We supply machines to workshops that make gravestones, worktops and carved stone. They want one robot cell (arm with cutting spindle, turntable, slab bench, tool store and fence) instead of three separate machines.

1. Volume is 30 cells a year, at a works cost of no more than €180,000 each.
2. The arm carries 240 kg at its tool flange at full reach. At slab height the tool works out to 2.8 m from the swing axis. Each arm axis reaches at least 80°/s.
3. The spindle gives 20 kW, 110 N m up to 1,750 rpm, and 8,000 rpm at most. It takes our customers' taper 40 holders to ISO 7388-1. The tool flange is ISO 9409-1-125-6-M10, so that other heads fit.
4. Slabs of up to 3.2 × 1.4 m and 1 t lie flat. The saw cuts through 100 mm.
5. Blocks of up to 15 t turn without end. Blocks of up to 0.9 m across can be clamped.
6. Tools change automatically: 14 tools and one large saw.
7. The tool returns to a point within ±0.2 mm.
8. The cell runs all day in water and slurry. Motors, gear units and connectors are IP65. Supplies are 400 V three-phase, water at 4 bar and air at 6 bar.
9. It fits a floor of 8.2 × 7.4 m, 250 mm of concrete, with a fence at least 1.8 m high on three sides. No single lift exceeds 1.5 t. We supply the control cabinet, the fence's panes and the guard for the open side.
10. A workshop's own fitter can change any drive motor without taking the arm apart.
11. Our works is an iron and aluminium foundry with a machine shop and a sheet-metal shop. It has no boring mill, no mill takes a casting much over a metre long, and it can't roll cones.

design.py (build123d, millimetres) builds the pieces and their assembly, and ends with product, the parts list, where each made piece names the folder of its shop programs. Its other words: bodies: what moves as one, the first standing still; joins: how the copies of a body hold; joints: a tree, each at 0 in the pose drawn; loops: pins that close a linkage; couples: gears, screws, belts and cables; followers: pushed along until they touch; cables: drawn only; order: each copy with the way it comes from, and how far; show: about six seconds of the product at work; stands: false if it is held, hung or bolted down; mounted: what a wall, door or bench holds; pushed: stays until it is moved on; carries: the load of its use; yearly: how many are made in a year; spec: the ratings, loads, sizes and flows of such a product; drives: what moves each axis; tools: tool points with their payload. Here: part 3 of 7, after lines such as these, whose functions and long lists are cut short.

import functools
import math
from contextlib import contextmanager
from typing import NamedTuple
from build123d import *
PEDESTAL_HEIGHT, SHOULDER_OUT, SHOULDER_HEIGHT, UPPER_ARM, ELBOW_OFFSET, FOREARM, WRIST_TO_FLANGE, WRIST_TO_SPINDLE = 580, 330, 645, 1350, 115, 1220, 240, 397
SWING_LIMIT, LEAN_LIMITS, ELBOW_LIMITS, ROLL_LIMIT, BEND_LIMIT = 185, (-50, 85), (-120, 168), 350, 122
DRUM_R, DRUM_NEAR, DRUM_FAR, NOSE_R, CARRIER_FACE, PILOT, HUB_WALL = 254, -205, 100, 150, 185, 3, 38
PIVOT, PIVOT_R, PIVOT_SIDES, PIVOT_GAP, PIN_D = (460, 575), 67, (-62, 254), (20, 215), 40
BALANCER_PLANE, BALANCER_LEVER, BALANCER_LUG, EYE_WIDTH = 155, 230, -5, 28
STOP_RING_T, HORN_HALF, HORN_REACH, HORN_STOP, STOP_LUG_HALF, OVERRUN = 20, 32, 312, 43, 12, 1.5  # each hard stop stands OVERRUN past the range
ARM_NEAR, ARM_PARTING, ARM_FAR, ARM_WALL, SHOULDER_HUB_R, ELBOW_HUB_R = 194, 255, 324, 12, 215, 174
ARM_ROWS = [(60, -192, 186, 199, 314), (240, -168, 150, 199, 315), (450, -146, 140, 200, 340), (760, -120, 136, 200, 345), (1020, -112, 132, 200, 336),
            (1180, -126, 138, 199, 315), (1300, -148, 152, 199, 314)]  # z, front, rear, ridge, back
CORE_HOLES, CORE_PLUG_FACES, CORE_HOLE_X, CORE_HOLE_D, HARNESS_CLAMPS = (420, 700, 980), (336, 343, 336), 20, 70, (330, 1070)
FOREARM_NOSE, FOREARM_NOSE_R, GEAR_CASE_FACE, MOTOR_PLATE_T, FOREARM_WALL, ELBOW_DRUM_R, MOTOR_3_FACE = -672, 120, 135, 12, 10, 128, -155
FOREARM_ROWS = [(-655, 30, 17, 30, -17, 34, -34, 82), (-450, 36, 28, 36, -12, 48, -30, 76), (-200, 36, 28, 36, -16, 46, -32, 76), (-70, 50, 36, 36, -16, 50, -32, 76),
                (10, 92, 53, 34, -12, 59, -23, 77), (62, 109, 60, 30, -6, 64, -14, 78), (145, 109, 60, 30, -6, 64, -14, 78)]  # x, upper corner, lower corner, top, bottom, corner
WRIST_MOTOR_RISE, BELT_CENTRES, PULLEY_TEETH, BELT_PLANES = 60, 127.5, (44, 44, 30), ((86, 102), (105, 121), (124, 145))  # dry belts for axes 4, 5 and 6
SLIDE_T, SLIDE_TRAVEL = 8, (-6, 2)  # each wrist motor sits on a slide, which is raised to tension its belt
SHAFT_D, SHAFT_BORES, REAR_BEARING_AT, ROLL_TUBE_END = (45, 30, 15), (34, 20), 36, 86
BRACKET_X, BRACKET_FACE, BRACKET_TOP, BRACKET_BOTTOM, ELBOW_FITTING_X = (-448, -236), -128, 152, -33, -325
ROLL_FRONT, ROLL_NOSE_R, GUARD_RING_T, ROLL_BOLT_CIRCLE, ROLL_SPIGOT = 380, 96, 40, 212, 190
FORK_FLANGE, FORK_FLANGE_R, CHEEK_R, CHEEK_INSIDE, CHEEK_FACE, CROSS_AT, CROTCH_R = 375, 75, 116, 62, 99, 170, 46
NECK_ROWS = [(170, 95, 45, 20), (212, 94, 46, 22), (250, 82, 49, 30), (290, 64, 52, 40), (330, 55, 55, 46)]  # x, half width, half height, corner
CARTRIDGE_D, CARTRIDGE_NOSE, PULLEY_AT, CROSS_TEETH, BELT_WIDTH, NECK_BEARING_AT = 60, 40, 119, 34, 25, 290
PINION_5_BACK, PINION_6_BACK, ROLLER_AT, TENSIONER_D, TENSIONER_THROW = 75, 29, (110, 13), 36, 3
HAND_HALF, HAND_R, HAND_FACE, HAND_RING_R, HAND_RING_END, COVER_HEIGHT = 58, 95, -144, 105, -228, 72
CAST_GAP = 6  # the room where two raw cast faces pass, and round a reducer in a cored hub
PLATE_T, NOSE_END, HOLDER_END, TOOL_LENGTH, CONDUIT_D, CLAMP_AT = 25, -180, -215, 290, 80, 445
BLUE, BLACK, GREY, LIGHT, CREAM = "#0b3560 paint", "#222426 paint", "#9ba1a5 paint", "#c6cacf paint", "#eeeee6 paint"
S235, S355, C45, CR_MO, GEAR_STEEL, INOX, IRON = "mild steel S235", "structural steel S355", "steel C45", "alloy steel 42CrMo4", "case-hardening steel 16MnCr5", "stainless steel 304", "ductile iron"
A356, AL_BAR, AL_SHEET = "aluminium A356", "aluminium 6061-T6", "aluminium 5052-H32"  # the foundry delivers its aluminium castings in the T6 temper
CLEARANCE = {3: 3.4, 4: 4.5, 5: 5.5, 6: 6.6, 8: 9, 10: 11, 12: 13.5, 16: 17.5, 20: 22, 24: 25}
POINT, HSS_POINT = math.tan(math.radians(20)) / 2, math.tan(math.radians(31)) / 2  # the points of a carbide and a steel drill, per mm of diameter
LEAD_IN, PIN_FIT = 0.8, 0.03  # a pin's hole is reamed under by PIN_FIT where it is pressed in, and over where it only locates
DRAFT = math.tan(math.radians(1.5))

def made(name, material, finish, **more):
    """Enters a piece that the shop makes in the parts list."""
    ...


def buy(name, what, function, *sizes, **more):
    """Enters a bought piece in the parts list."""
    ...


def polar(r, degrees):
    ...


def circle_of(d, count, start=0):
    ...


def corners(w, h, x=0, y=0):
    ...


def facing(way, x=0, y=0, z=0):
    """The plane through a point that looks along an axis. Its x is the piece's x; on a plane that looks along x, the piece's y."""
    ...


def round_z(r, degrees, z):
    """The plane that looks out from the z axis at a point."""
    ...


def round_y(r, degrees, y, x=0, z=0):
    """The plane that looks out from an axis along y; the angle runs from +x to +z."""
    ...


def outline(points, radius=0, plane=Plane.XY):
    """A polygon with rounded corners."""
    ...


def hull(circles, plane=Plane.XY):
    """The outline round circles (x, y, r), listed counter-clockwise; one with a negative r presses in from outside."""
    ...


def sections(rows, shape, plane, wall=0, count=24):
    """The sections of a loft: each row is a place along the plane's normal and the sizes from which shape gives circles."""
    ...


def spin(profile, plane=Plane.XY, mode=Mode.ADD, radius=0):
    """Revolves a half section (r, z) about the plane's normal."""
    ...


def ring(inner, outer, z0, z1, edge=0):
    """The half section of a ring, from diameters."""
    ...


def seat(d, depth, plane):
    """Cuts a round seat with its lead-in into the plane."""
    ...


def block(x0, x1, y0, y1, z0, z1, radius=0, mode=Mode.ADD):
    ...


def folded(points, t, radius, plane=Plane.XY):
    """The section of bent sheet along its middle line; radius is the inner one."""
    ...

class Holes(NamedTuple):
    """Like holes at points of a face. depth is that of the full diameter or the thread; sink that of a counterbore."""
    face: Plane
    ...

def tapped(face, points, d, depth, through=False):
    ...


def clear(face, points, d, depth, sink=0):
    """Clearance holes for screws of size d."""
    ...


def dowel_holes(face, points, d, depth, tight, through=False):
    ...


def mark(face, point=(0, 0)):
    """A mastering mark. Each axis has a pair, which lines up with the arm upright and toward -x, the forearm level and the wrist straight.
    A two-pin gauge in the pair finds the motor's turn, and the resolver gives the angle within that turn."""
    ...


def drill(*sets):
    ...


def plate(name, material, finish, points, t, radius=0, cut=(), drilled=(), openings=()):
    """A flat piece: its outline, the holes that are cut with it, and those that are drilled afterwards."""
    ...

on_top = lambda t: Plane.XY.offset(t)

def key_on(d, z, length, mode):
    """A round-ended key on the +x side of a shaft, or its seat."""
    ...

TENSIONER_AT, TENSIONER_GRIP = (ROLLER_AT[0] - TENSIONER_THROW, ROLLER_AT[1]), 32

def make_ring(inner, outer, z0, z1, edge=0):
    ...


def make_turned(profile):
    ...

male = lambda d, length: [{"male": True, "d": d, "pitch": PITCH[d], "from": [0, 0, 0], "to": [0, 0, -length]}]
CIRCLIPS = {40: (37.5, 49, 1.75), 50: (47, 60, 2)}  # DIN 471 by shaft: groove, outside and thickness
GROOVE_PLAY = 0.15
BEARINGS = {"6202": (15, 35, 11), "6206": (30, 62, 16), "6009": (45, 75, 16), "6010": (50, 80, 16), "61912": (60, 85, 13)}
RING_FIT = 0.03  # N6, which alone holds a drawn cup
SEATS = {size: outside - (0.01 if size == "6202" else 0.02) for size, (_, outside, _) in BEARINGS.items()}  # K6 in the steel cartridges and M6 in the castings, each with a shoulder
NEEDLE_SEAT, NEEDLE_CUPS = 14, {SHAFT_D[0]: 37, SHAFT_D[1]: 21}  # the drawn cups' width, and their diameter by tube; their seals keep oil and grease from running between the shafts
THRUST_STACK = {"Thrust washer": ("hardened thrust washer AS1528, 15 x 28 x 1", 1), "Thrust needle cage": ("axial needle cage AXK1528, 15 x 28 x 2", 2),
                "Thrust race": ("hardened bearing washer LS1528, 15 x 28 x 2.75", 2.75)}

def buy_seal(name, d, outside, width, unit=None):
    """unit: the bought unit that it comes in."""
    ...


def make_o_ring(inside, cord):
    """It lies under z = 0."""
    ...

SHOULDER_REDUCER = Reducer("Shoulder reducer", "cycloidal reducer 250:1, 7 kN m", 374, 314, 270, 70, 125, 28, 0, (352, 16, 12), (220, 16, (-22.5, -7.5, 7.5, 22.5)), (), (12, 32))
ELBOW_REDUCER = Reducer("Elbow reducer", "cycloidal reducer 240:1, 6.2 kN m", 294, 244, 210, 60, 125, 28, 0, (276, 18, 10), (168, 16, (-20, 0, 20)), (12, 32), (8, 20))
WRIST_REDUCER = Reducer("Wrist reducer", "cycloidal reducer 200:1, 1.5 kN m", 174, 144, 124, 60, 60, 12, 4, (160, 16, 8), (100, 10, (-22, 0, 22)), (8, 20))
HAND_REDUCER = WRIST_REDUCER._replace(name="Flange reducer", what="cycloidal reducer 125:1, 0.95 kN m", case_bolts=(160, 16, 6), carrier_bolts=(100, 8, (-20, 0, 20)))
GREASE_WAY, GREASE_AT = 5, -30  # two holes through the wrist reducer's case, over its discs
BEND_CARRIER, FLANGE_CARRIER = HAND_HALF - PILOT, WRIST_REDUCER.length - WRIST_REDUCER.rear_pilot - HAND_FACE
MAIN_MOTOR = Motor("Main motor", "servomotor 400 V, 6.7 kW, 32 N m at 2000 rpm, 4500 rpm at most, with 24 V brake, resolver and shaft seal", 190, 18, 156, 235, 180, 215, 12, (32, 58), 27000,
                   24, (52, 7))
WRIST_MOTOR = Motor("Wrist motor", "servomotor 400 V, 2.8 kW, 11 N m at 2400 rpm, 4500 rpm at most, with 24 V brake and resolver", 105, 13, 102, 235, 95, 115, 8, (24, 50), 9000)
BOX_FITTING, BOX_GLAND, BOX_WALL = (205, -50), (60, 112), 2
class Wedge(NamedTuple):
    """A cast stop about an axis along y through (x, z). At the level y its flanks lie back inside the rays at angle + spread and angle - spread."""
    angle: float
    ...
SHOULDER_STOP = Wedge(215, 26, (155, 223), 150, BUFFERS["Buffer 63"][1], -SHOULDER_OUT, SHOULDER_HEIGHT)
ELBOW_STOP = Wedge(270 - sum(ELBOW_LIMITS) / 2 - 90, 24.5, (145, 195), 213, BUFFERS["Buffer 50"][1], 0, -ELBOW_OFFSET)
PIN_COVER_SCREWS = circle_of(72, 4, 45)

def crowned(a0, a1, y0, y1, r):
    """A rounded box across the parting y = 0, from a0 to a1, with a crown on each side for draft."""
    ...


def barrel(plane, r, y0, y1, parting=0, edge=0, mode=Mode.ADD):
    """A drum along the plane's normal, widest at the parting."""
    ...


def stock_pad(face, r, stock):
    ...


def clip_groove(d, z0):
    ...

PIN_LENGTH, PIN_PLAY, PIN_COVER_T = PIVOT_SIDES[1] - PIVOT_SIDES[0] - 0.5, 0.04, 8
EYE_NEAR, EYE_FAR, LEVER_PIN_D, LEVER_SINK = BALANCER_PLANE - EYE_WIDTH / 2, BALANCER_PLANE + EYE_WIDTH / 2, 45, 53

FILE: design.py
LEVER_CLIP_AT, LEVER_BOSS_FACE = EYE_NEAR - CIRCLIPS[PIN_D][2] - GROOVE_PLAY, EYE_FAR + 3
LEVER_PIN = [(0, EYE_NEAR - 7), ((PIN_D - PIN_PLAY) / 2 - 1, EYE_NEAR - 7), ((PIN_D - PIN_PLAY) / 2, EYE_NEAR - 6), ((PIN_D - PIN_PLAY) / 2, EYE_FAR),
             ((LEVER_PIN_D - PIN_PLAY) / 2, EYE_FAR), ((LEVER_PIN_D - PIN_PLAY) / 2, ARM_FAR - (LEVER_SINK - LEVER_PIN_D + PIN_PLAY) / 2), (LEVER_SINK / 2 - 1, ARM_FAR - 1),
             (LEVER_SINK / 2 - 1, ARM_FAR - 0.2), (0, ARM_FAR - 0.2)]
PULLER_THREAD = tapped(Plane.XY.offset(ARM_FAR - 0.2), [(0, 0)], 12, 20)._replace(point=HSS_POINT)


@made("Pivot pin", "hardened shaft steel", "chrome")
def make_pivot_pin():
    return make_ring(0, PIN_D - PIN_PLAY, 0, PIN_LENGTH)


@made("Pin cover", S235, BLUE)
def make_pin_cover():
    with BuildPart() as cover:
        spin(ring(0, 100, 0, PIN_COVER_T))
        drill(clear(Plane.XY.offset(PIN_COVER_T), PIN_COVER_SCREWS, 8, PIN_COVER_T))
    return cover.part


@made("Lever pin", CR_MO, "zinc steel")
def make_lever_pin():
    with BuildPart() as pin:
        spin(LEVER_PIN)
        spin(clip_groove(PIN_D, LEVER_CLIP_AT), mode=Mode.SUBTRACT)
        drill(PULLER_THREAD)
    return pin.part


BARREL_D, BARREL_END, BARREL_BORE, ROD_D, ROD_LENGTH, EYE_R, ROD_EYE_R = 90, 430, 56, 36, 510, 34, 44
BUSH_D, BUSH_LENGTH, BALL_D = 44, 40, 53
BUSHES = (PIVOT_GAP[0] + 0.3 - BALANCER_PLANE, PIVOT_GAP[1] - 0.3 - BALANCER_PLANE - BUSH_LENGTH)
ACCUMULATOR_RISE, ACCUMULATOR_D, ACCUMULATOR_ENDS = 96, 86, (10, 385)


def make_balancer_barrel():
    """It lies along -x from its pivot, which turns about y."""
    along = facing("-X")
    with BuildPart() as barrel_:
        spin(ring(0, BARREL_D, 20, BARREL_END, 3), along)
        spin(ring(0, 2 * EYE_R, PIVOT_GAP[0] + 0.3 - BALANCER_PLANE, PIVOT_GAP[1] - 0.3 - BALANCER_PLANE, 1), facing("+Y"))
        spin([(0, ACCUMULATOR_ENDS[0]), (ACCUMULATOR_D / 2, ACCUMULATOR_ENDS[0], 30), (ACCUMULATOR_D / 2, ACCUMULATOR_ENDS[1], 30), (0, ACCUMULATOR_ENDS[1])],
             facing("-X", z=ACCUMULATOR_RISE))
        for x in (ACCUMULATOR_ENDS[0] + 55, ACCUMULATOR_ENDS[1] - 55):
            block(-x - 18, 18 - x, -18, 18, 0, ACCUMULATOR_RISE)
        spin([(0, 70), (8, 70), (8, 104), (25, 104), (25, 124, 3), (0, 124)], facing("+X", -ACCUMULATOR_ENDS[0] - 90, 0, ACCUMULATOR_RISE))
        spin(ring(0, BARREL_BORE, 42, BARREL_END - 36), along, Mode.SUBTRACT)
        spin(ring(0, ROD_D + 0.1, 42, BARREL_END), along, Mode.SUBTRACT)
        spin(ring(0, PIN_D + 1, -200, 200), facing("+Y"), Mode.SUBTRACT)
        for y in BUSHES:
            spin(ring(0, BUSH_D, y, y + BUSH_LENGTH), facing("+Y"), Mode.SUBTRACT)
    return barrel_.part


def make_balancer_rod():
    """It lies along +x from its eye."""
    with BuildPart() as rod:
        spin(ring(0, ROD_D, ROD_EYE_R - 6, ROD_LENGTH), facing("+X"))
        spin(ring(0, BARREL_BORE - 0.1, ROD_LENGTH - 34, ROD_LENGTH, 1), facing("+X"))
        spin(ring(0, 2 * ROD_EYE_R, 2 - EYE_WIDTH / 2, EYE_WIDTH / 2 - 2, 2), facing("+Y"))
        for side in (1, -1):
            block(0, ROD_EYE_R + 8, side * (EYE_WIDTH / 2 - 2), side * ROD_D, -ROD_D, ROD_D, mode=Mode.SUBTRACT)
        spin(ring(0, BALL_D + 0.06, -EYE_WIDTH, EYE_WIDTH), facing("+Y"), Mode.SUBTRACT)
    return rod.part


BALANCER = (f"oil-and-gas counterbalance cylinder {BARREL_BORE}/{ROD_D} x 300, charged to 180 bar with the arm upright, 315 bar at most, "
            "with 1.5 litre accumulator, gauge, sealed spherical bearing GE40 and PTFE-lined bushes")
buy("Balancer barrel", BALANCER, make_balancer_barrel, finish="#3a3d40 paint", grams=22400)
buy("Balancer rod", BALANCER, make_balancer_rod, finish="chrome", grams=5500)
buy("Balancer eye bearing", BALANCER, make_ring, PIN_D, BALL_D, -EYE_WIDTH / 2, EYE_WIDTH / 2, finish="steel", grams=200)
buy("Balancer bush", BALANCER, make_ring, PIN_D + 0.02, BUSH_D, 0, BUSH_LENGTH, finish="brass", grams=80)


# ---------------------------------------------------------------- upper arm

# No mill here takes this arm, so its hubs stay cored, CAST_GAP clear of the reducers; dowels in holes that are reamed in one jig set their centres.
# The seats and the covers' faces are cast with stock, and ground down in several passes
SEAT_STOCK = 2
HUBS = [(0, SHOULDER_HUB_R, SHOULDER_REDUCER), (UPPER_ARM, ELBOW_HUB_R, ELBOW_REDUCER)]
FLANGE_SEAT = CARRIER_FACE - SHOULDER_REDUCER.flange_front
LUG_AT = polar(BALANCER_LEVER, BALANCER_LUG)
on_lever = lambda axis, y: facing(axis, LUG_AT[0], y, LUG_AT[1])
ARM_LUG_HALF, STOP_GROOVE = 12, (137, 205, 245)  # the elbow's buffers run in a groove round its hub: radii and floor
SHOULDER_LUGS = [Wedge(SHOULDER_STOP.angle + side * (SHOULDER_STOP.spread + OVERRUN + ARM_LUG_HALF) - limit, ARM_LUG_HALF, (171, 208), SHOULDER_STOP.y)
                 for side, limit in zip((1, -1), LEAN_LIMITS)]
ELBOW_LUG = Wedge(270, 180 - (ELBOW_LIMITS[1] - ELBOW_LIMITS[0]) / 2 - OVERRUN - ELBOW_STOP.spread, (STOP_GROOVE[0] - 8, STOP_GROOVE[1] + 12), ELBOW_STOP.y, z=UPPER_ARM)
hub_cover_points = lambda r: circle_of(r.flange + 28, 8, 22.5)
CLAMP_X, CLAMP_Y, ARM_EARTH = 10, ARM_FAR + 16, polar(208, -45)
UPPER_ARM_HOLES = [*(tapped(facing("+Y", 0, FLANGE_SEAT, z), r.case_points, r.case_bolts[2], 2 * r.case_bolts[2] + 2) for z, _, r in HUBS),
                   *(r.case_dowel_holes(facing("+Y", 0, FLANGE_SEAT, z), True) for z, _, r in HUBS),
                   *(tapped(facing("+Y", 0, ARM_FAR, z), hub_cover_points(r), 6, 14) for z, _, r in HUBS),
                   tapped(facing("+Y", y=CLAMP_Y), [(CLAMP_X, -z) for z in HARNESS_CLAMPS], 10, 14), tapped(facing("+Y", y=ARM_FAR), [ARM_EARTH], 6, 14),
                   mark(round_y(SHOULDER_HUB_R + 1, SHOULDER_STOP.angle, ARM_NEAR + 10)), mark(round_y(ELBOW_HUB_R + 2, ELBOW_STOP.angle, STOP_GROOVE[2] + 6, z=UPPER_ARM))]


def arm_section(front, rear, ridge, back):
    """Two faces that meet in a ridge on the near side, a flat back, and the widest line on the parting."""
    r = 26
    return [((front + rear) / 2 - 8, ridge + r, r), (rear - r, ARM_PARTING, r), (rear - r - 22, back - r, r), (front + r + 22, back - r, r), (front + r, ARM_PARTING, r)]


def upper_arm_skin(stock=0):
    inner, outer, floor = STOP_GROOVE
    with BuildPart() as groove:
        opens = DRAFT * (floor - ARM_NEAR + 2)
        spin([(inner, floor), (inner - opens, ARM_NEAR - 2), (outer + opens, ARM_NEAR - 2), (outer, floor)], facing("+Y", z=UPPER_ARM))
        ELBOW_LUG.build(floor + 1, ARM_NEAR - 3, Mode.SUBTRACT)
    with BuildPart() as skin:
        loft(sections(ARM_ROWS, arm_section, Plane.XY))
        for z, r, _ in HUBS:
            barrel(facing("+Y", z=z), r + 2, ARM_NEAR, ARM_FAR, ARM_PARTING, 4)
        barrel(on_lever("+Y", 0), 44, LEVER_BOSS_FACE, ARM_FAR, ARM_PARTING, 4)
        if stock:
            for x, z, r in (*((0, z, r + 2) for z, r, _ in HUBS), (*LUG_AT, 44)):
                stock_pad(facing("+Y", x, ARM_FAR, z), r - 4 - DRAFT * (ARM_FAR - ARM_PARTING), stock)
        add(groove.part, mode=Mode.SUBTRACT)
        for lug in SHOULDER_LUGS:
            lug.build(ARM_NEAR + 4, DRUM_FAR + 20)
        for z in HARNESS_CLAMPS:
            barrel(facing("+Y", CLAMP_X, 0, z), 22, ARM_FAR - 14, CLAMP_Y, ARM_PARTING)
    return skin.part

def upper_arm_room(stock=0):
    with BuildPart() as room:
        loft(sections(ARM_ROWS, arm_section, Plane.XY, ARM_WALL))
        for z, r, _ in HUBS:
            spin(ring(0, 2 * r - 6, ARM_NEAR, ARM_FAR), facing("+Y", z=z), Mode.SUBTRACT)
        spin(ring(0, 2 * (STOP_GROOVE[1] + ARM_WALL), ARM_NEAR, STOP_GROOVE[2] + ARM_WALL), facing("+Y", z=UPPER_ARM), Mode.SUBTRACT)
        for z in HARNESS_CLAMPS:
            spin(ring(0, 30, CLAMP_Y - 28, CLAMP_Y + 20), facing("+Y", CLAMP_X, 0, z), Mode.SUBTRACT)
        for z in CORE_HOLES:
            spin(ring(0, CORE_HOLE_D, ARM_PARTING, ARM_FAR + 40), facing("+Y", CORE_HOLE_X, 0, z))
        for z, _, r in HUBS:
            inside, outside, floor = r.body / 2 + CAST_GAP, r.flange / 2 + CAST_GAP, FLANGE_SEAT + stock
            spin([(0, ARM_NEAR - 10), (inside, ARM_NEAR - 10), (inside, floor), (outside, floor), (outside, FLANGE_SEAT + SEAT_STOCK + 1), (outside + 1, ARM_FAR + 10), (0, ARM_FAR + 10)],
                 facing("+Y", z=z))
        spin(ring(0, LEVER_PIN_D - CAST_GAP * bool(stock), EYE_NEAR, ARM_FAR + 10), on_lever("+Y", 0))
    return room.part


@made("Upper arm", IRON, BLUE)
def make_upper_arm():
    with BuildPart() as arm:
        add(upper_arm_skin())
        add(upper_arm_room(), mode=Mode.SUBTRACT)
        spin([(0, 0), (LEVER_SINK / 2, 0), (0, -LEVER_SINK / 2)], on_lever("+Y", ARM_FAR), Mode.SUBTRACT)
        drill(*UPPER_ARM_HOLES)
    return arm.part


# Each hub's cover closes its reducer's oil room, and has a plug to fill and one to drain
HUB_COVER_T = 8
hub_cover_ports = lambda r: tapped(Plane.XY.offset(HUB_COVER_T), circle_of(r.flange - 22, 2, 90), 16, HUB_COVER_T, True)


def make_hub_cover(r):
    with BuildPart() as cover:
        with BuildSketch():
            Circle((r.flange + (28 if r is SHOULDER_REDUCER else 44)) / 2)
            with Locations(*hub_cover_points(r)):
                Circle(11)
            if r is SHOULDER_REDUCER:
                with Locations((LUG_AT[0], -LUG_AT[1])):
                    Circle(38)
        extrude(amount=HUB_COVER_T)
        drill(clear(Plane.XY.offset(HUB_COVER_T), hub_cover_points(r), 6, HUB_COVER_T), hub_cover_ports(r))
    return cover.part


made("Shoulder hub cover", AL_SHEET, BLUE)(functools.partial(make_hub_cover, SHOULDER_REDUCER))
made("Elbow hub cover", AL_SHEET, BLUE)(functools.partial(make_hub_cover, ELBOW_REDUCER))
buy("Core plug", "cup core plug 70", make_turned, [(0, -9), (CORE_HOLE_D / 2 - 0.1, -9, 2), (CORE_HOLE_D / 2 - 0.1, 0), (CORE_HOLE_D / 2 - 1.6, 0), (CORE_HOLE_D / 2 - 1.6, -7.5),
                                                   (0, -7.5)], finish=BLUE, material="steel")
HARNESS_D, HOLDER_CONDUIT, HOLDER_HARNESS = 42, (0, 62), (-74, 40)


def make_conduit_holder():
    """Two eyes on a foot with an M10 stud; the conduits run along its y."""
    with BuildPart() as holder:
        spin([(0, -12), (5, -12), (5, 0), (18, 0), (18, 16), (0, 16)])
        for (x, z), d in ((HOLDER_CONDUIT, CONDUIT_D), (HOLDER_HARNESS, HARNESS_D)):
            spin(ring(d + 3, d + 26, -16, 16), facing("+Y", x, 0, z))
        x, z = HOLDER_HARNESS
        block(x - 76, x - HARNESS_D / 2 - 6, -12, 12, z - 7, z + 7, 3)  # the latch's lever
    return holder.part


buy("Conduit holder", "two-eye conduit holder NW70 and NW36 with M10 stud", make_conduit_holder, finish="black plastic", material="PA6", grams=260, threads=male(10, 12))


# ---------------------------------------------------------------- forearm

on_elbow = lambda way, y: facing(way, 0, y, -ELBOW_OFFSET)
MOTOR_SPREAD = math.sqrt(BELT_CENTRES ** 2 - WRIST_MOTOR_RISE ** 2)
WRIST_MOTORS = [(-MOTOR_SPREAD, WRIST_MOTOR_RISE), (MOTOR_SPREAD, WRIST_MOTOR_RISE), (0, WRIST_MOTOR_RISE)]  # axes 4, 5 and 6
MOTOR_PLATE_SCREWS = [(side * y, z) for side in (1, -1) for y, z in ((52, 129), (92, -40), (32, -74))]
ROLL_SCREWS = circle_of(ROLL_BOLT_CIRCLE, 16, 11.25)
BRACKET_SCREWS = [(x, z) for x in (BRACKET_X[0] + 16, BRACKET_X[1] - 16) for z in (-14, 50)]
EARTH_POINTS, EARTH_FACE = [(-188, -40), (-132, -30)], -120
# The harness ends in a clamp on a pad under the forearm, and the wrist motors' leads pass a clip over the elbow's motor
HARNESS_PAD_X, BELLY, CLAMP_TURN, CLAMP_EYE, CLAMP_LENGTH = -305, -110, -41, 34, 56
HARNESS_PAD, CLIP_FACE = Plane((HARNESS_PAD_X, -62, BELLY + 62 * DRAFT), (1, 0, 0), (0, -DRAFT, -1)), facing("-Y", -20, -168, 24)
CLIP_LANES, CLIP_ROWS = (18, 30, 42), ((10, -5), (6, 6.5))  # out from its face for each motor; the diameter and height of the power and the resolver leads
FOREARM_HOLES = {
    "harness": tapped(HARNESS_PAD, [(0, 0)], 10, 14), "clip": tapped(CLIP_FACE, [(0, 0)], 10, 14),
    "nose": tapped(facing("-X", FOREARM_NOSE), ROLL_SCREWS, 10, 22), "rear": tapped(facing("+X", GEAR_CASE_FACE), MOTOR_PLATE_SCREWS, 6, 14),
    "carrier": tapped(on_elbow("+Y", CARRIER_FACE), ELBOW_REDUCER.carrier_points, 16, 36), "motor": tapped(on_elbow("-Y", MOTOR_3_FACE), MAIN_MOTOR.points, 12, 22),
    "dowels": ELBOW_REDUCER.dowel_holes(on_elbow("+Y", CARRIER_FACE), True), "bracket": tapped(facing("-Y", y=BRACKET_FACE), BRACKET_SCREWS, 8, 14),
    "earths": tapped(facing("-Y", y=EARTH_FACE), EARTH_POINTS, 6, 12), "vent": tapped(Plane(Pos(115, 0, 142.4) * Rot(0, -2.5, 0)), [(0, 0)], 16, FOREARM_WALL + 1.5, True)}
ELBOW_STOP_HOLES = ELBOW_STOP.holes(0, STOP_GROOVE[2] - 17)


def forearm_section(a, h, b, g, top, bottom, r):
    return [(b, g, r), (a, h, r), (0, top, r), (-a, h, r), (-b, g, r), (0, bottom, r)]


def forearm_skin(stock=0):
    with BuildPart() as skin:
        loft(sections(FOREARM_ROWS, forearm_section, Plane.YZ))
        block(GEAR_CASE_FACE + stock, 200, -250, 250, -150, 200, mode=Mode.SUBTRACT)
        spin([(0, FOREARM_NOSE - stock), (FOREARM_NOSE_R, FOREARM_NOSE - stock), (FOREARM_NOSE_R, FOREARM_NOSE + 30), (FOREARM_NOSE_R - 20, FOREARM_NOSE + 90),
              (0, FOREARM_NOSE + 90)], Plane.YZ)
        barrel(on_elbow("+Y", 0), ELBOW_DRUM_R + 3, MOTOR_3_FACE + 14, CARRIER_FACE + PILOT + stock)
        ELBOW_STOP.build(0, STOP_GROOVE[2] - CAST_GAP - 1)
        ELBOW_STOP._replace(ends=(110, 160)).build(0, CARRIER_FACE - 1)
        extrude(outline(corners(MAIN_MOTOR.flange, MAIN_MOTOR.flange), 21, on_elbow("+Y", MOTOR_3_FACE - stock)), 24 + stock, taper=-2)
        for points, face, r in ((BRACKET_SCREWS, BRACKET_FACE, 12), (EARTH_POINTS, EARTH_FACE, 17)):
            for x, z in points:
                spin([(0, -34), (r + 4, -34), (r, stock), (0, stock)], facing("-Y", x, face, z))
        spin([(0, -50), (18, -50), (13, stock), (0, stock)], CLIP_FACE)
        extrude(outline(corners(44, 60, HARNESS_PAD_X, BELLY + 30), 6, facing("-Y")), 84, taper=1.5)
    return skin.part


def forearm_room():
    with BuildPart() as room:
        loft(sections(FOREARM_ROWS, forearm_section, Plane.YZ, FOREARM_WALL))
        barrel(on_elbow("+Y", 0), ELBOW_DRUM_R - FOREARM_WALL, MOTOR_3_FACE + 34, CARRIER_FACE - HUB_WALL, edge=12)
        block(REAR_BEARING_AT - 6, REAR_BEARING_AT + 16, -200, 200, -70, 160, mode=Mode.SUBTRACT)
        spin(ring(0, 260, FOREARM_NOSE, FOREARM_NOSE + 34), Plane.YZ, Mode.SUBTRACT)
        for y, z in MOTOR_PLATE_SCREWS:
            spin(ring(0, 24, REAR_BEARING_AT + 10, GEAR_CASE_FACE + 10), facing("+X", 0, y, z), Mode.SUBTRACT)
        for points, face in ((BRACKET_SCREWS, BRACKET_FACE), (EARTH_POINTS, EARTH_FACE)):
            for x, z in points:
                spin(ring(0, 30, -35, 0), facing("-Y", x, face, z), Mode.SUBTRACT)
        spin(ring(0, 26, -30, 0), CLIP_FACE, Mode.SUBTRACT)
        spin(ring(0, ROLL_SPIGOT - 20, FOREARM_NOSE - 10, FOREARM_NOSE + 50), Plane.YZ)
        spin(ring(0, BEARINGS["6009"][1] - 12, REAR_BEARING_AT - 20, REAR_BEARING_AT + 30), Plane.YZ)
        spin(ring(0, 70, MOTOR_3_FACE - 10, CARRIER_FACE + 20), on_elbow("+Y", 0))
    return room.part


MOTOR_3_SEAT = MAIN_MOTOR.spigot + 0.05


@made("Forearm", A356, BLUE)
def make_forearm():
    with BuildPart() as forearm:
        add(forearm_skin())
        add(forearm_room(), mode=Mode.SUBTRACT)
        seat(ROLL_SPIGOT, 6, facing("-X", FOREARM_NOSE))
        seat(SEATS["6009"], 16, facing("+X", REAR_BEARING_AT + 16))
        seat(ELBOW_REDUCER.carrier, PILOT, on_elbow("+Y", CARRIER_FACE + PILOT))
        seat(MOTOR_3_SEAT, 4, on_elbow("-Y", MOTOR_3_FACE))
        drill(*FOREARM_HOLES.values(), *ELBOW_STOP_HOLES)
    return forearm.part


def make_harness_clamp():
    """An eye on a foot with an M10 stud; the harness runs along its y."""
    with BuildPart() as clamp:
        spin([(0, -12), (5, -12), (5, 0), (15, 0), (15, CLAMP_EYE - HARNESS_D / 2 - 1), (0, CLAMP_EYE - HARNESS_D / 2 - 1)])
        spin(ring(HARNESS_D, HARNESS_D + 16, -CLAMP_LENGTH / 2, CLAMP_LENGTH / 2, 3), facing("+Y", z=CLAMP_EYE))
    return clamp.part


def make_lead_clip():
    """The leads run along its x."""
    with BuildPart() as clip:
        spin([(0, -12), (5, -12), (5, 0), (11, 0), (11, 9), (0, 9)])
        block(-10, 10, -15, 15, 8, CLIP_LANES[-1] + 10, 3)
        drill(*(Holes(facing("+X", 10), [(y, z) for z in CLIP_LANES], d, 20) for d, y in CLIP_ROWS))
    return clip.part


buy("Harness clamp", "hinged end clamp for conduit NW36, with strain-relief insert and M10 stud", make_harness_clamp, finish="black plastic", material="PA6", grams=120,
    threads=male(10, 12))
buy("Lead clip", "hinged cable clamp for three 10 and three 6 mm leads, with M10 stud", make_lead_clip, finish="black plastic", material="PA6", grams=40, threads=male(10, 12))

# Each motor goes in with its pulley through an opening in the plate; the middle opening is long, and gives a hand room to lay the belts
SLIDE_HALF, SLIDE_TOP, SLIDE_SCREWS_APART, WINDOW, WINDOW_AT = 55, 64, 50, (56, 30), -75
SLIDE_FEET = (-66, -66, -116)  # the lower screw of each slide, under its motor's axis, where a driver passes between the sockets
slide_screws = lambda foot: [(SLIDE_SCREWS_APART / 2, SLIDE_TOP), (-SLIDE_SCREWS_APART / 2, SLIDE_TOP), (0, foot)]
WINDOW_SCREWS = [(-35, 0), (35, 0)]
MOTOR_PLATE_TOP = Plane.XY.offset(MOTOR_PLATE_T)
MOTOR_PLATE_HOLES = [clear(MOTOR_PLATE_TOP, MOTOR_PLATE_SCREWS, 6, MOTOR_PLATE_T, 6.5),
                     tapped(MOTOR_PLATE_TOP, [(x + u, y + v) for (x, y), foot in zip(WRIST_MOTORS, SLIDE_FEET) for u, v in slide_screws(foot)], 6, MOTOR_PLATE_T, True)]


def motor_plate_blank():
    with BuildPart() as blank:
        extrude(hull(forearm_section(*FOREARM_ROWS[-1][1:])), MOTOR_PLATE_T)
        for (x, y), foot in zip(WRIST_MOTORS, SLIDE_FEET):
            block(x - 44, x + 44, y + foot + 15, y + 48, 0, MOTOR_PLATE_T, 12, Mode.SUBTRACT)
    return blank.part


@made("Motor plate", AL_SHEET, BLUE)
def make_motor_plate():
    with BuildPart() as piece:
        add(motor_plate_blank())
        drill(*MOTOR_PLATE_HOLES)
    return piece.part


def slide_outline(foot):
    with BuildSketch() as sketch:
        half = [(SLIDE_HALF - 19, foot - 10), (SLIDE_HALF, foot + 8), (SLIDE_HALF, SLIDE_TOP - 6), (SLIDE_HALF - 19, SLIDE_TOP + 14)]
        add(outline(half + [(-x, y) for x, y in half[::-1]], 5))
        with Locations(*[(x, y - sum(SLIDE_TRAVEL) / 2) for x, y in slide_screws(foot)]):
            SlotCenterToCenter(SLIDE_TRAVEL[1] - SLIDE_TRAVEL[0], CLEARANCE[6], rotation=90, mode=Mode.SUBTRACT)
    return sketch.sketch


SLIDE_SEAT, SLIDE_THREADS = Holes(on_top(SLIDE_T), [(0, 0)], WRIST_MOTOR.spigot + 0.4, SLIDE_T), tapped(on_top(SLIDE_T), WRIST_MOTOR.points, 8, SLIDE_T, True)
plate("Side slide", S235, BLUE, functools.partial(slide_outline, SLIDE_FEET[0]), SLIDE_T, 0, [SLIDE_SEAT], [SLIDE_THREADS])
plate("Middle slide", S235, BLUE, functools.partial(slide_outline, SLIDE_FEET[2]), SLIDE_T, 0, [SLIDE_SEAT],
      [SLIDE_THREADS, tapped(facing("+Z", 0, WINDOW_AT, SLIDE_T), WINDOW_SCREWS, 4, SLIDE_T, True)], [lambda: outline(corners(*WINDOW, 0, WINDOW_AT), 5)])
plate("Belt cover", S235, BLUE, corners(84, 40), 2, 5, [clear(on_top(2), WINDOW_SCREWS, 4, 2)])
buy("Washer M6", "ISO7089 M6", make_ring, 6.4, 12, 0, 1.6, finish="zinc steel")

ROLL_CARRIER = FORK_FLANGE - PILOT - FOREARM
ROLL_TUBE_START, BEND_TUBE_START = ROLL_CARRIER + 16, CROSS_AT + PINION_6_BACK + sum(t for _, t in THRUST_STACK.values()) - FOREARM
KEY_FROM_END = NEEDLE_SEAT + 3  # a tube's key seats begin past its needle cups, which so sit in a whole wall


def tube_keys(start, end, front, rear):
    return (start, end), ((start + KEY_FROM_END + front / 2, front), (end - KEY_FROM_END - rear / 2, rear))


SHAFTS = {  # diameter, bore, its ends, and the middle and length of each key
    "Roll tube": (SHAFT_D[0], SHAFT_BORES[0], *tube_keys(ROLL_TUBE_START, ROLL_TUBE_END, 25, 16)),
    "Bend tube": (SHAFT_D[1], SHAFT_BORES[1], *tube_keys(BEND_TUBE_START, BELT_PLANES[1][1], 20, 16)),
    "Flange shaft": (SHAFT_D[2], 0, (CROSS_AT + 13 - FOREARM, BELT_PLANES[2][1]), ((CROSS_AT + 21 - FOREARM, 14), (BELT_PLANES[2][1] - 11, 18))),
}
STEADIES = (-650, -280)  # two bushes in the bend tube keep the flange shaft from whirling


def make_shaft(d, bore, ends, keys):
    with BuildPart() as shaft:
        spin(ring(bore, d, *ends))
        if bore:
            spin(ring(0, NEEDLE_CUPS[d] - RING_FIT, ends[0], ends[0] + NEEDLE_SEAT), mode=Mode.SUBTRACT)
            spin(ring(0, NEEDLE_CUPS[d] - RING_FIT, ends[1] - NEEDLE_SEAT, ends[1]), mode=Mode.SUBTRACT)
        for z, length in keys:
            key_on(d, z, length, Mode.SUBTRACT)
    return shaft.part


for name, sizes in SHAFTS.items():
    made(name, "hardened shaft steel", "steel")(functools.partial(make_shaft, *sizes))

# The bend pinion's thrust goes through a spacer to its bearing, and on through a sleeve to the roll reducer's carrier
SPACERS = {"Pinion spacer": ring(SHAFT_D[1] + 0.2, 36, CROSS_AT + PINION_5_BACK, NECK_BEARING_AT),
           "Bearing sleeve": ring(54, SEATS["6206"] - 0.1, NECK_BEARING_AT + BEARINGS["6206"][2], FORK_FLANGE - PILOT)}
for name, profile in SPACERS.items():
    made(name, C45, "steel")(functools.partial(make_turned, profile))

BRACKET_T = 5


@made("Conduit bracket", AL_SHEET, "#eef0f2 paint")
def make_conduit_bracket():
    y, z = BRACKET_FACE - BRACKET_T / 2, BRACKET_TOP - BRACKET_T / 2
    with BuildPart() as bracket:
        extrude(folded([(y, BRACKET_BOTTOM), (y, z), (80, z)], BRACKET_T, 8, facing("+X", BRACKET_X[0])), BRACKET_X[1] - BRACKET_X[0])
        drill(clear(BRACKET_OUTSIDE, BRACKET_SCREWS, 8, BRACKET_T), *BRACKET_HOLES, Holes(facing("+Z", z=BRACKET_TOP), [(ELBOW_FITTING_X, 0)], 60, BRACKET_T),
              clear(facing("+Z", z=BRACKET_TOP), RISER_SCREWS, 6, BRACKET_T))
    return bracket.part


BRACKET_OUTSIDE = facing("-Y", y=BRACKET_FACE - BRACKET_T)
VALVE_BOX_AT, VALVE_BOX = (-338, 66), (140, 114, 36)
VALVE_BOX_SCREWS, VALVE_PORTS, VALVE_PLUG = [(-50, 0), (50, 0)], [(-25, 0), (25, 0)], 20  # air in, and on to the drawbar; its M12 plug stands between them
BRACKET_HOLES = [clear(facing("-Y", VALVE_BOX_AT[0], BRACKET_FACE - BRACKET_T, VALVE_BOX_AT[1] + 36), VALVE_BOX_SCREWS, 6, BRACKET_T),
                 Holes(BRACKET_OUTSIDE, [(VALVE_BOX_AT[0], VALVE_BOX_AT[1] + 36)], 16, BRACKET_T),
                 Holes(BRACKET_OUTSIDE, [(VALVE_BOX_AT[0] + x, VALVE_BOX_AT[1] + 36) for x, _ in VALVE_PORTS], 18, BRACKET_T)]
VALVE_BOX_THREADS = [tapped(facing("-Z", y=36), VALVE_BOX_SCREWS, 6, 13), tapped(facing("-Z", y=36), VALVE_PORTS, 10, 10)]
RISER_HEIGHT, RISER_SCREWS = 42, circle_of(108, 4, 45)
RISER = [(CONDUIT_D / 2 + 4, RISER_HEIGHT), (63, RISER_HEIGHT), (64, RISER_HEIGHT - 1), (64, 1), (63, 0), (CONDUIT_D / 2 + 6, 0), (CONDUIT_D / 2 + 6, RISER_HEIGHT - BOX_WALL),
         (CONDUIT_D / 2 + 4, RISER_HEIGHT - BOX_WALL)]
RISER_HOLES = tapped(facing("-Z"), RISER_SCREWS, 6, 13)
RISER_SCREWS = [(x + ELBOW_FITTING_X, y) for x, y in RISER_SCREWS]


@made("Conduit riser", AL_BAR, BLACK)
def make_conduit_riser():
    with BuildPart() as riser:
        spin(RISER)
        drill(RISER_HOLES)
    return riser.part


def make_valve_box():
    with BuildPart() as box:
        extrude(outline(corners(*VALVE_BOX[:2]), 5), VALVE_BOX[2])
        chamfer(box.faces().sort_by(Axis.Z)[-1].edges(), 2)
        spin(ring(0, 14, -1, VALVE_PLUG, 1), VALVE_BOX_THREADS[1].face)
        drill(*VALVE_BOX_THREADS)
    return box.part


buy("Valve box", "3/2 solenoid air valve, vented at rest, with pressure switch, 24 V 6 W, IP67", make_valve_box, finish="#34373a plastic", grams=700,
    threads=[t for h in VALVE_BOX_THREADS for t in h.threads()])


# ---------------------------------------------------------------- wrist

ROLL_LENGTH, ROLL_GRIP, ROLL_WAIST_R, ROLL_TAPER = FOREARM + FOREARM_NOSE - ROLL_FRONT, 142, 116, 76
ROLL_SEAT = ROLL_CARRIER - WRIST_REDUCER.flange_front - FOREARM_NOSE
# The roll housing is its reducer's oil room. A cover with an O-ring and a shaft seal closes it, held in by the forearm; a plug on top fills it, and one below drains it
ROLL_COVER_R, ROLL_COVER_ENDS, ROLL_SEAL, ROLL_O_RING, ROLL_GROOVE = 92, (-9, 5.9), (SHAFT_D[0], 62, 8), (180.5, 2), (180.9, -4, 2.8)  # the groove's root, start and width
ROLL_PORTS, ROLL_SEAL_FLOOR = [round_z(ROLL_WAIST_R, a, -100) for a in (90, -90)], ROLL_COVER_ENDS[0] + ROLL_SEAL[2]
ROLL_COVER = [(SHAFT_D[0] / 2 + 1, ROLL_SEAL_FLOOR), (ROLL_SEAL[1] / 2, ROLL_SEAL_FLOOR), (ROLL_SEAL[1] / 2, ROLL_COVER_ENDS[0] + LEAD_IN), (ROLL_SEAL[1] / 2 + LEAD_IN, ROLL_COVER_ENDS[0]),
              *ring(SHAFT_D[0] + 2, 2 * ROLL_COVER_R - 0.1, *ROLL_COVER_ENDS, 0.5)[1:]]
ROLL_HOUSING = [(WRIST_REDUCER.flange / 2 + 3, ROLL_COVER_ENDS[0]), (ROLL_COVER_R, ROLL_COVER_ENDS[0]), (ROLL_COVER_R, 5 - LEAD_IN), (ROLL_COVER_R + LEAD_IN, 5),
                (ROLL_SPIGOT / 2 - 0.8, 5), (ROLL_SPIGOT / 2 - 0.05, 4.2), (ROLL_SPIGOT / 2 - 0.05, 0), (FOREARM_NOSE_R - 1, 0),
                (FOREARM_NOSE_R, -1), (FOREARM_NOSE_R, -10), (ROLL_WAIST_R, -ROLL_TAPER), (ROLL_WAIST_R, 1 - ROLL_GRIP),
                (ROLL_WAIST_R - 1, -ROLL_GRIP), (ROLL_NOSE_R, -ROLL_GRIP), (ROLL_NOSE_R, 1 - ROLL_LENGTH), (ROLL_NOSE_R - 1, -ROLL_LENGTH),
                (WRIST_REDUCER.body / 2 + 0.02, -ROLL_LENGTH), (WRIST_REDUCER.body / 2 + 0.02, ROLL_SEAT), (WRIST_REDUCER.flange / 2 + 3, ROLL_SEAT)]
GUARD_SCREWS = circle_of(172, 16)
ROLL_HOLES = [clear(facing("-Z", z=-ROLL_GRIP), ROLL_SCREWS, 10, ROLL_GRIP), tapped(facing("+Z", z=ROLL_SEAT), WRIST_REDUCER.case_points, 8, 20),
              tapped(facing("-Z", z=-ROLL_LENGTH), GUARD_SCREWS, 5, 13),
              *(tapped(port, [(0, 0)], 10, ROLL_WAIST_R - WRIST_REDUCER.flange / 2 - 2.5, True) for port in ROLL_PORTS)]
GUARD_RING = ring(2 * FORK_FLANGE_R + 4, 2 * ROLL_NOSE_R, 0, GUARD_RING_T, 1)
GUARD_RING_HOLES, GUARD_RING_MARK = clear(on_top(GUARD_RING_T), GUARD_SCREWS, 5, GUARD_RING_T, 6), mark(round_z(ROLL_NOSE_R, -90, GUARD_RING_T - 10))


@made("Roll housing", AL_BAR, BLUE)
def make_roll_housing():
    with BuildPart() as housing:
        spin(ROLL_HOUSING)
        drill(*ROLL_HOLES)
    return housing.part


@made("Roll cover", AL_BAR, "aluminium")
def make_roll_cover():
    root, start, width = ROLL_GROOVE
    with BuildPart() as cover:
        spin(ROLL_COVER)
        spin(ring(root, 2 * ROLL_COVER_R, start, start + width), mode=Mode.SUBTRACT)
    return cover.part


buy_seal("Roll seal", *ROLL_SEAL)
buy("Roll cover O-ring", "O-ring 180 x 2, NBR 70", make_o_ring, *ROLL_O_RING, finish="black rubber", material="rubber NBR")


@made("Guard ring", AL_BAR, BLUE)
def make_guard_ring():
    with BuildPart() as piece:
        spin(GUARD_RING)
        drill(GUARD_RING_HOLES, GUARD_RING_MARK)
    return piece.part


FORK_NIPPLE, HAND_NIPPLE = facing("+Z", 250, 0, 49.6), facing("+Z", -20, 0, HAND_R)  # grease for the mitre gears
# The bend reducer is filled and drained through the cheek; the plugs are sunk, because the hand sweeps over them
BEND_PORTS = [round_y(CHEEK_R + 1, a, GREASE_AT - BEND_CARRIER) for a in (90, -90)]
COVER_SCREW_ANGLES = (45, 135, 180, 225, 315)
CARTRIDGE_SCREWS, COVER_SCREWS = circle_of(70, 4, 45), [polar(CHEEK_R - 13, a) for a in COVER_SCREW_ANGLES]
cheek = lambda side, x=0: facing("-Y" if side < 0 else "+Y", x, side * CHEEK_FACE)
FORK_HOLES = {
    "flange": [tapped(facing("+X", FORK_FLANGE - PILOT), WRIST_REDUCER.carrier_points, 10, 25), WRIST_REDUCER.dowel_holes(facing("+X", FORK_FLANGE - PILOT), True)],
    "top": [tapped(FORK_NIPPLE, [(0, 0)], 10, 17, True), mark(facing("+Z", ROLL_FRONT - GUARD_RING_T - 4, 0, FORK_FLANGE_R)), mark(round_y(CHEEK_R + 1, 90, -CHEEK_INSIDE - 6))],
    "ports": [h for port in BEND_PORTS for h in (tapped(port, [(0, 0)], 10, 14), Holes(port, [(0, 0)], GREASE_WAY, CHEEK_R + 2 - WRIST_REDUCER.body / 2))],
    -1: [tapped(cheek(-1), WRIST_REDUCER.case_points, 8, 20), tapped(cheek(-1, CROSS_AT), CARTRIDGE_SCREWS, 4, 10), tapped(cheek(-1), COVER_SCREWS, 5, 14),
         tapped(cheek(-1), [TENSIONER_AT], 8, 16)],
    1: [tapped(cheek(1), CARTRIDGE_SCREWS, 4, 10), tapped(cheek(1, CROSS_AT), CARTRIDGE_SCREWS, 4, 10), tapped(cheek(1), COVER_SCREWS, 5, 14),
        tapped(cheek(1), [TENSIONER_AT], 8, 16)]}


def neck_section(half_width, half_height, r):
    return [(y, z, radius) for z, y, radius in crowned(-half_height, half_height, -half_width, half_width, r)][::-1]


def cheek_outline(inset, plane):
    """A disc about the bend axis with an arm back to the cross shafts."""
    with BuildSketch(plane) as sketch:
        Circle(CHEEK_R - inset)
        with Locations((CROSS_AT / 2, 0)):
            SlotCenterToCenter(CROSS_AT, 2 * (CROTCH_R - inset))
        fillet(sketch.vertices().filter_by_position(Axis.X, 50, CHEEK_R + 5), 14 + inset)
    return sketch.sketch


def fork_skin(stock=0):
    with BuildPart() as skin:
        for side in (1, -1):
            loft([cheek_outline(-2, facing("+Y")), cheek_outline(2 * stock / CHEEK_FACE, facing("+Y", y=side * (CHEEK_FACE + stock)))], ruled=True)
        loft(sections(NECK_ROWS, neck_section, Plane.YZ, count=9))
        spin([(0, 305), (50, 305), (FORK_FLANGE_R, 328, 8), (FORK_FLANGE_R, FORK_FLANGE + stock), (0, FORK_FLANGE + stock)], Plane.YZ)
    return skin.part


def fork_gap():
    """The room between the cheeks, in which the hand swings."""
    with BuildPart() as gap:
        block(-CHEEK_R - 20, CROSS_AT, -CHEEK_INSIDE, CHEEK_INSIDE, -CHEEK_R - 20, CHEEK_R + 20)
        spin(ring(0, 2 * CROTCH_R, -CHEEK_FACE, CHEEK_FACE), facing("+Y", CROSS_AT), Mode.SUBTRACT)
    return gap.part


def fork_room(stock=0):
    with BuildPart() as room:
        spin([(0, CROSS_AT - 34), (34, CROSS_AT - 34, 30), (34, NECK_BEARING_AT - 14), (CARTRIDGE_D / 2 - stock, NECK_BEARING_AT - 10 + stock),
              (CARTRIDGE_D / 2 - stock, FORK_FLANGE + 10), (0, FORK_FLANGE + 10)], Plane.YZ)
        spin(ring(0, CARTRIDGE_D - 2 * stock, -CHEEK_FACE - 10, CHEEK_FACE + 10), facing("+Y", CROSS_AT))
        spin(ring(0, CARTRIDGE_D - 2 * stock, 0, CHEEK_FACE + 10), facing("+Y"))
        spin(ring(0, WRIST_REDUCER.body - 2 * stock, 0, CHEEK_FACE + 10), facing("-Y"))
        add(fork_gap())
    return room.part


@made("Fork", A356, BLUE)
def make_fork():
    with BuildPart() as fork:
        add(fork_skin())
        add(fork_room(), mode=Mode.SUBTRACT)
        seat(WRIST_REDUCER.carrier, PILOT, facing("+X", FORK_FLANGE))
        for face, d in ((cheek(-1), WRIST_REDUCER.body), (cheek(1), CARTRIDGE_D), (cheek(-1, CROSS_AT), CARTRIDGE_D), (cheek(1, CROSS_AT), CARTRIDGE_D)):
            seat(d, 4, face)
        seat(SEATS["6206"], FORK_FLANGE - PILOT - NECK_BEARING_AT, facing("+X", FORK_FLANGE - PILOT))
        drill(*(h for holes in FORK_HOLES.values() for h in holes))
    return fork.part


CARTRIDGE_TOP = CHEEK_FACE + 8
CARTRIDGE = [(18, CARTRIDGE_NOSE), (CARTRIDGE_D / 2 - 0.8, CARTRIDGE_NOSE), (CARTRIDGE_D / 2 - 0.01, CARTRIDGE_NOSE + 0.8), (CARTRIDGE_D / 2 - 0.01, CHEEK_FACE), (40, CHEEK_FACE),
             (40, CARTRIDGE_TOP), (18, CARTRIDGE_TOP),
             (SEATS["6202"] / 2, CARTRIDGE_TOP - 0.5), (SEATS["6202"] / 2, CARTRIDGE_TOP - 11), (15, CARTRIDGE_TOP - 11), (15, CARTRIDGE_NOSE + 11),
             (SEATS["6202"] / 2, CARTRIDGE_NOSE + 11), (SEATS["6202"] / 2, CARTRIDGE_NOSE + 0.5)]
CARTRIDGE_HOLES = clear(Plane.XY.offset(CARTRIDGE_TOP), CARTRIDGE_SCREWS, 4, 8)
CROSS_END = PULLEY_AT + BELT_WIDTH + 2
CROSS_SHAFT = [(0, 22), (7, 22), (7.5, 22.5), (7.5, CARTRIDGE_NOSE + 11), (10, CARTRIDGE_NOSE + 11), (10, CARTRIDGE_TOP - 11), (7.5, CARTRIDGE_TOP - 11), (7.5, CROSS_END - 0.5),
               (7, CROSS_END), (0, CROSS_END)]
CROSS_KEYS = ((31, 16), (CROSS_END - 14, 25))


@made("Bearing cartridge", C45, "steel")
def make_bearing_cartridge():
    with BuildPart() as cartridge:
        spin(CARTRIDGE)
        drill(CARTRIDGE_HOLES)
    return cartridge.part

@made("Cross shaft", CR_MO, "steel")
def make_cross_shaft():
    with BuildPart() as shaft:
        spin(CROSS_SHAFT)
        for z, length in CROSS_KEYS:
            key_on(15, z, length, Mode.SUBTRACT)
    return shaft.part


COVER_WALL, COVER_ARM, COVER_GRIP, COVER_RELIEF = 5, 57, 18, (84, 14)  # the relief is milled round the cartridge
COVER_HOLES = clear(Plane.XY.offset(COVER_GRIP + 30), COVER_SCREWS, 5, COVER_GRIP + 30, 30)


def cover_body(inset, stock=0):
    with BuildPart() as arm:
        with BuildSketch(Plane.XY.offset(-stock)), Locations((CROSS_AT / 2 + 15, 0)):
            SlotCenterToCenter(CROSS_AT - 30, 2 * (CROTCH_R - inset + stock * DRAFT))
        extrude(amount=COVER_ARM - inset + stock, taper=1.5)
        fillet(arm.faces().sort_by(Axis.Z)[-1].edges(), 15 - inset)
    with BuildPart() as body:
        with BuildSketch(Plane.XZ):
            with BuildLine():
                r, h = CHEEK_R - inset, COVER_HEIGHT - inset
                Polyline((r - 1, 16), (r + stock / 16, -stock), (0, -stock), (0, h))
                Spline((0, h), (0.5 * r, h - 7), (0.86 * r, h - 26), (r - 1, 16), tangents=((1, 0), (0.06, -1)))
            make_face()
        revolve(axis=Axis.Z)
        add(arm.part)
    return body.part


def wrist_cover_skin(stock=0):
    with BuildPart() as skin:
        add(cover_body(0, stock))
        spin([(0, COVER_HEIGHT - 3), (14, COVER_HEIGHT - 3), (12, COVER_HEIGHT + 2, 2), (0, COVER_HEIGHT + 2)])
    return skin.part


def wrist_cover_room(stock=0):
    with BuildPart() as room:
        add(cover_body(COVER_WALL, stock))
        with BuildSketch(Plane.XY.offset(-stock)), Locations(*[Pos(*polar(CHEEK_R, a)) * Rot(0, 0, a) for a in COVER_SCREW_ANGLES]):
            SlotCenterToCenter(2 * (CHEEK_R - math.hypot(*COVER_SCREWS[0])), 22 - 2 * stock * DRAFT)
        extrude(amount=60, taper=-1.5, mode=Mode.SUBTRACT)
    return room.part


@made("Wrist cover", A356, BLUE)
def make_wrist_cover():
    with BuildPart() as cover:
        add(wrist_cover_skin())
        add(wrist_cover_room(), mode=Mode.SUBTRACT)
        spin(ring(0, COVER_RELIEF[0], 0, COVER_RELIEF[1]), facing("+Z", CROSS_AT), Mode.SUBTRACT)
        drill(COVER_HOLES)
    return cover.part


HAND_HOLES = {"front": [tapped(facing("-X", HAND_FACE), HAND_REDUCER.case_points, 6, 16)],
              "side": [tapped(facing("-Y", y=-BEND_CARRIER), WRIST_REDUCER.carrier_points, 10, 25, True), WRIST_REDUCER.dowel_holes(facing("-Y", y=-BEND_CARRIER), True)],
              "top": [tapped(HAND_NIPPLE, [(0, 0)], 10, 19, True), mark(round_y(HAND_R - 2, 90, 8 - HAND_HALF))]}
HAND_BEARING_AT, HAND_PAD = 72, 150


def hand_skin(stock=0):
    with BuildPart() as skin:
        for side in (1, -1):
            loft([hull([(0, 0, HAND_R - inset), (-100, -36, HAND_R - 40 - inset), (-100, 36, HAND_R - 40 - inset)][::-1], facing("+Y", y=y)) for inset,
                  y in ((0, 0), (3, side * (HAND_HALF - 2)))], ruled=True)
        barrel(facing("+Y"), HAND_PAD / 2, -HAND_HALF - stock, HAND_HALF + stock)
        block(-200, HAND_FACE + 8, -100, 100, -110, 110, mode=Mode.SUBTRACT)
        back = CHEEK_R + CAST_GAP
        spin([(0, back), (HAND_HALF - 6, back), (HAND_RING_R, back + 2.2), (HAND_RING_R, stock - HAND_FACE), (0, stock - HAND_FACE)], facing("-X"))
    return skin.part


def hand_room(stock=0):
    with BuildPart() as room:
        barrel(facing("+Y"), HAND_R - 14, 28 - HAND_HALF, HAND_HALF - 20, edge=8)
        spin(ring(0, 86, HAND_BEARING_AT - 6, 140), facing("-X"), Mode.SUBTRACT)
        spin(ring(0, SEATS["6206"] - 2 * stock, HAND_BEARING_AT - 8, 10 - HAND_FACE), facing("-X"))
        spin(ring(0, BEARINGS["61912"][1] - 10, 0, HAND_HALF + 10), facing("+Y"))
        spin(ring(0, 60, 0, HAND_HALF + 10), facing("-Y"))
    return room.part


@made("Hand", A356, BLUE)
def make_hand():
    with BuildPart() as hand:
        add(hand_skin())
        add(hand_room(), mode=Mode.SUBTRACT)
        seat(WRIST_REDUCER.carrier, PILOT, facing("-Y", y=-HAND_HALF))
        seat(SEATS["61912"], 14, facing("+Y", y=HAND_HALF))
        seat(WRIST_REDUCER.body, WRIST_REDUCER.rear_pilot + 1, facing("-X", HAND_FACE))
        seat(SEATS["6206"], 4, facing("-X", HAND_FACE + WRIST_REDUCER.rear_pilot + 1))
        drill(*(h for holes in HAND_HOLES.values() for h in holes))
    return hand.part


RING_LENGTH, RING_GRIP = HAND_FACE - HAND_RING_END, 30
HAND_RING = [(WRIST_REDUCER.flange / 2 + 0.2, 0.3), (HAND_RING_R - 1, 0.3), (HAND_RING_R, 1.3), (HAND_RING_R, 44), (HAND_RING_R - 6, 52), (HAND_RING_R - 6, RING_LENGTH - 2),
             (HAND_RING_R - 8, RING_LENGTH),
             (WRIST_REDUCER.flange / 2, RING_LENGTH), (WRIST_REDUCER.flange / 2, RING_GRIP), (WRIST_REDUCER.body / 2 + 0.1, RING_GRIP),
             (WRIST_REDUCER.body / 2 + 0.1, WRIST_REDUCER.flange_t), (WRIST_REDUCER.flange / 2 + 0.2, WRIST_REDUCER.flange_t)]
HAND_RING_HOLES = clear(Plane.XY.offset(RING_GRIP), HAND_REDUCER.case_points, 6, RING_GRIP - WRIST_REDUCER.flange_t)
HAND_RING_MARK = mark(round_z(HAND_RING_R - 6, -90, RING_LENGTH - 8))


@made("Hand ring", AL_BAR, BLUE)
def make_hand_ring():
    with BuildPart() as piece:
        spin(HAND_RING)
        drill(HAND_RING_HOLES, HAND_RING_MARK)
    return piece.part


# ISO 9409-1-125-6-M10: outside 160, centre recess 80, dowel 10
FLANGE_T, FLANGE_POINTS, FLANGE_DOWEL = WRIST_TO_FLANGE - FLANGE_CARRIER, circle_of(125, 6, 30), [(62.5, 0)]
TOOL_FLANGE = [(24, 0), (WRIST_REDUCER.carrier / 2 + 0.02, 0), (WRIST_REDUCER.carrier / 2 + 0.02, -2), (WRIST_REDUCER.carrier / 2 + 0.5, -2.5), (85.5, -2.5), (86.5, -1.5),
               (86.5, FLANGE_T - 12), (80, FLANGE_T - 12), (80, FLANGE_T - 1), (79, FLANGE_T), (40.8, FLANGE_T), (40, FLANGE_T - 0.8), (40, FLANGE_T - 8), (24, FLANGE_T - 8)]
TOOL_FLANGE_HOLES = [clear(Plane.XY.offset(FLANGE_T), HAND_REDUCER.carrier_points, 8, FLANGE_T, FLANGE_T - 26), tapped(Plane.XY.offset(FLANGE_T), FLANGE_POINTS, 10, 19),
                     dowel_holes(Plane.XY.offset(FLANGE_T), FLANGE_DOWEL, 10, 13, True)]
TOOL_FLANGE_DOWELS = HAND_REDUCER.dowel_holes(facing("-Z"), True)


@made("Tool flange", C45, "zinc steel")
def make_tool_flange():
    with BuildPart() as flange:
        spin(TOOL_FLANGE)
        drill(*TOOL_FLANGE_HOLES, TOOL_FLANGE_DOWELS)
    return flange.part
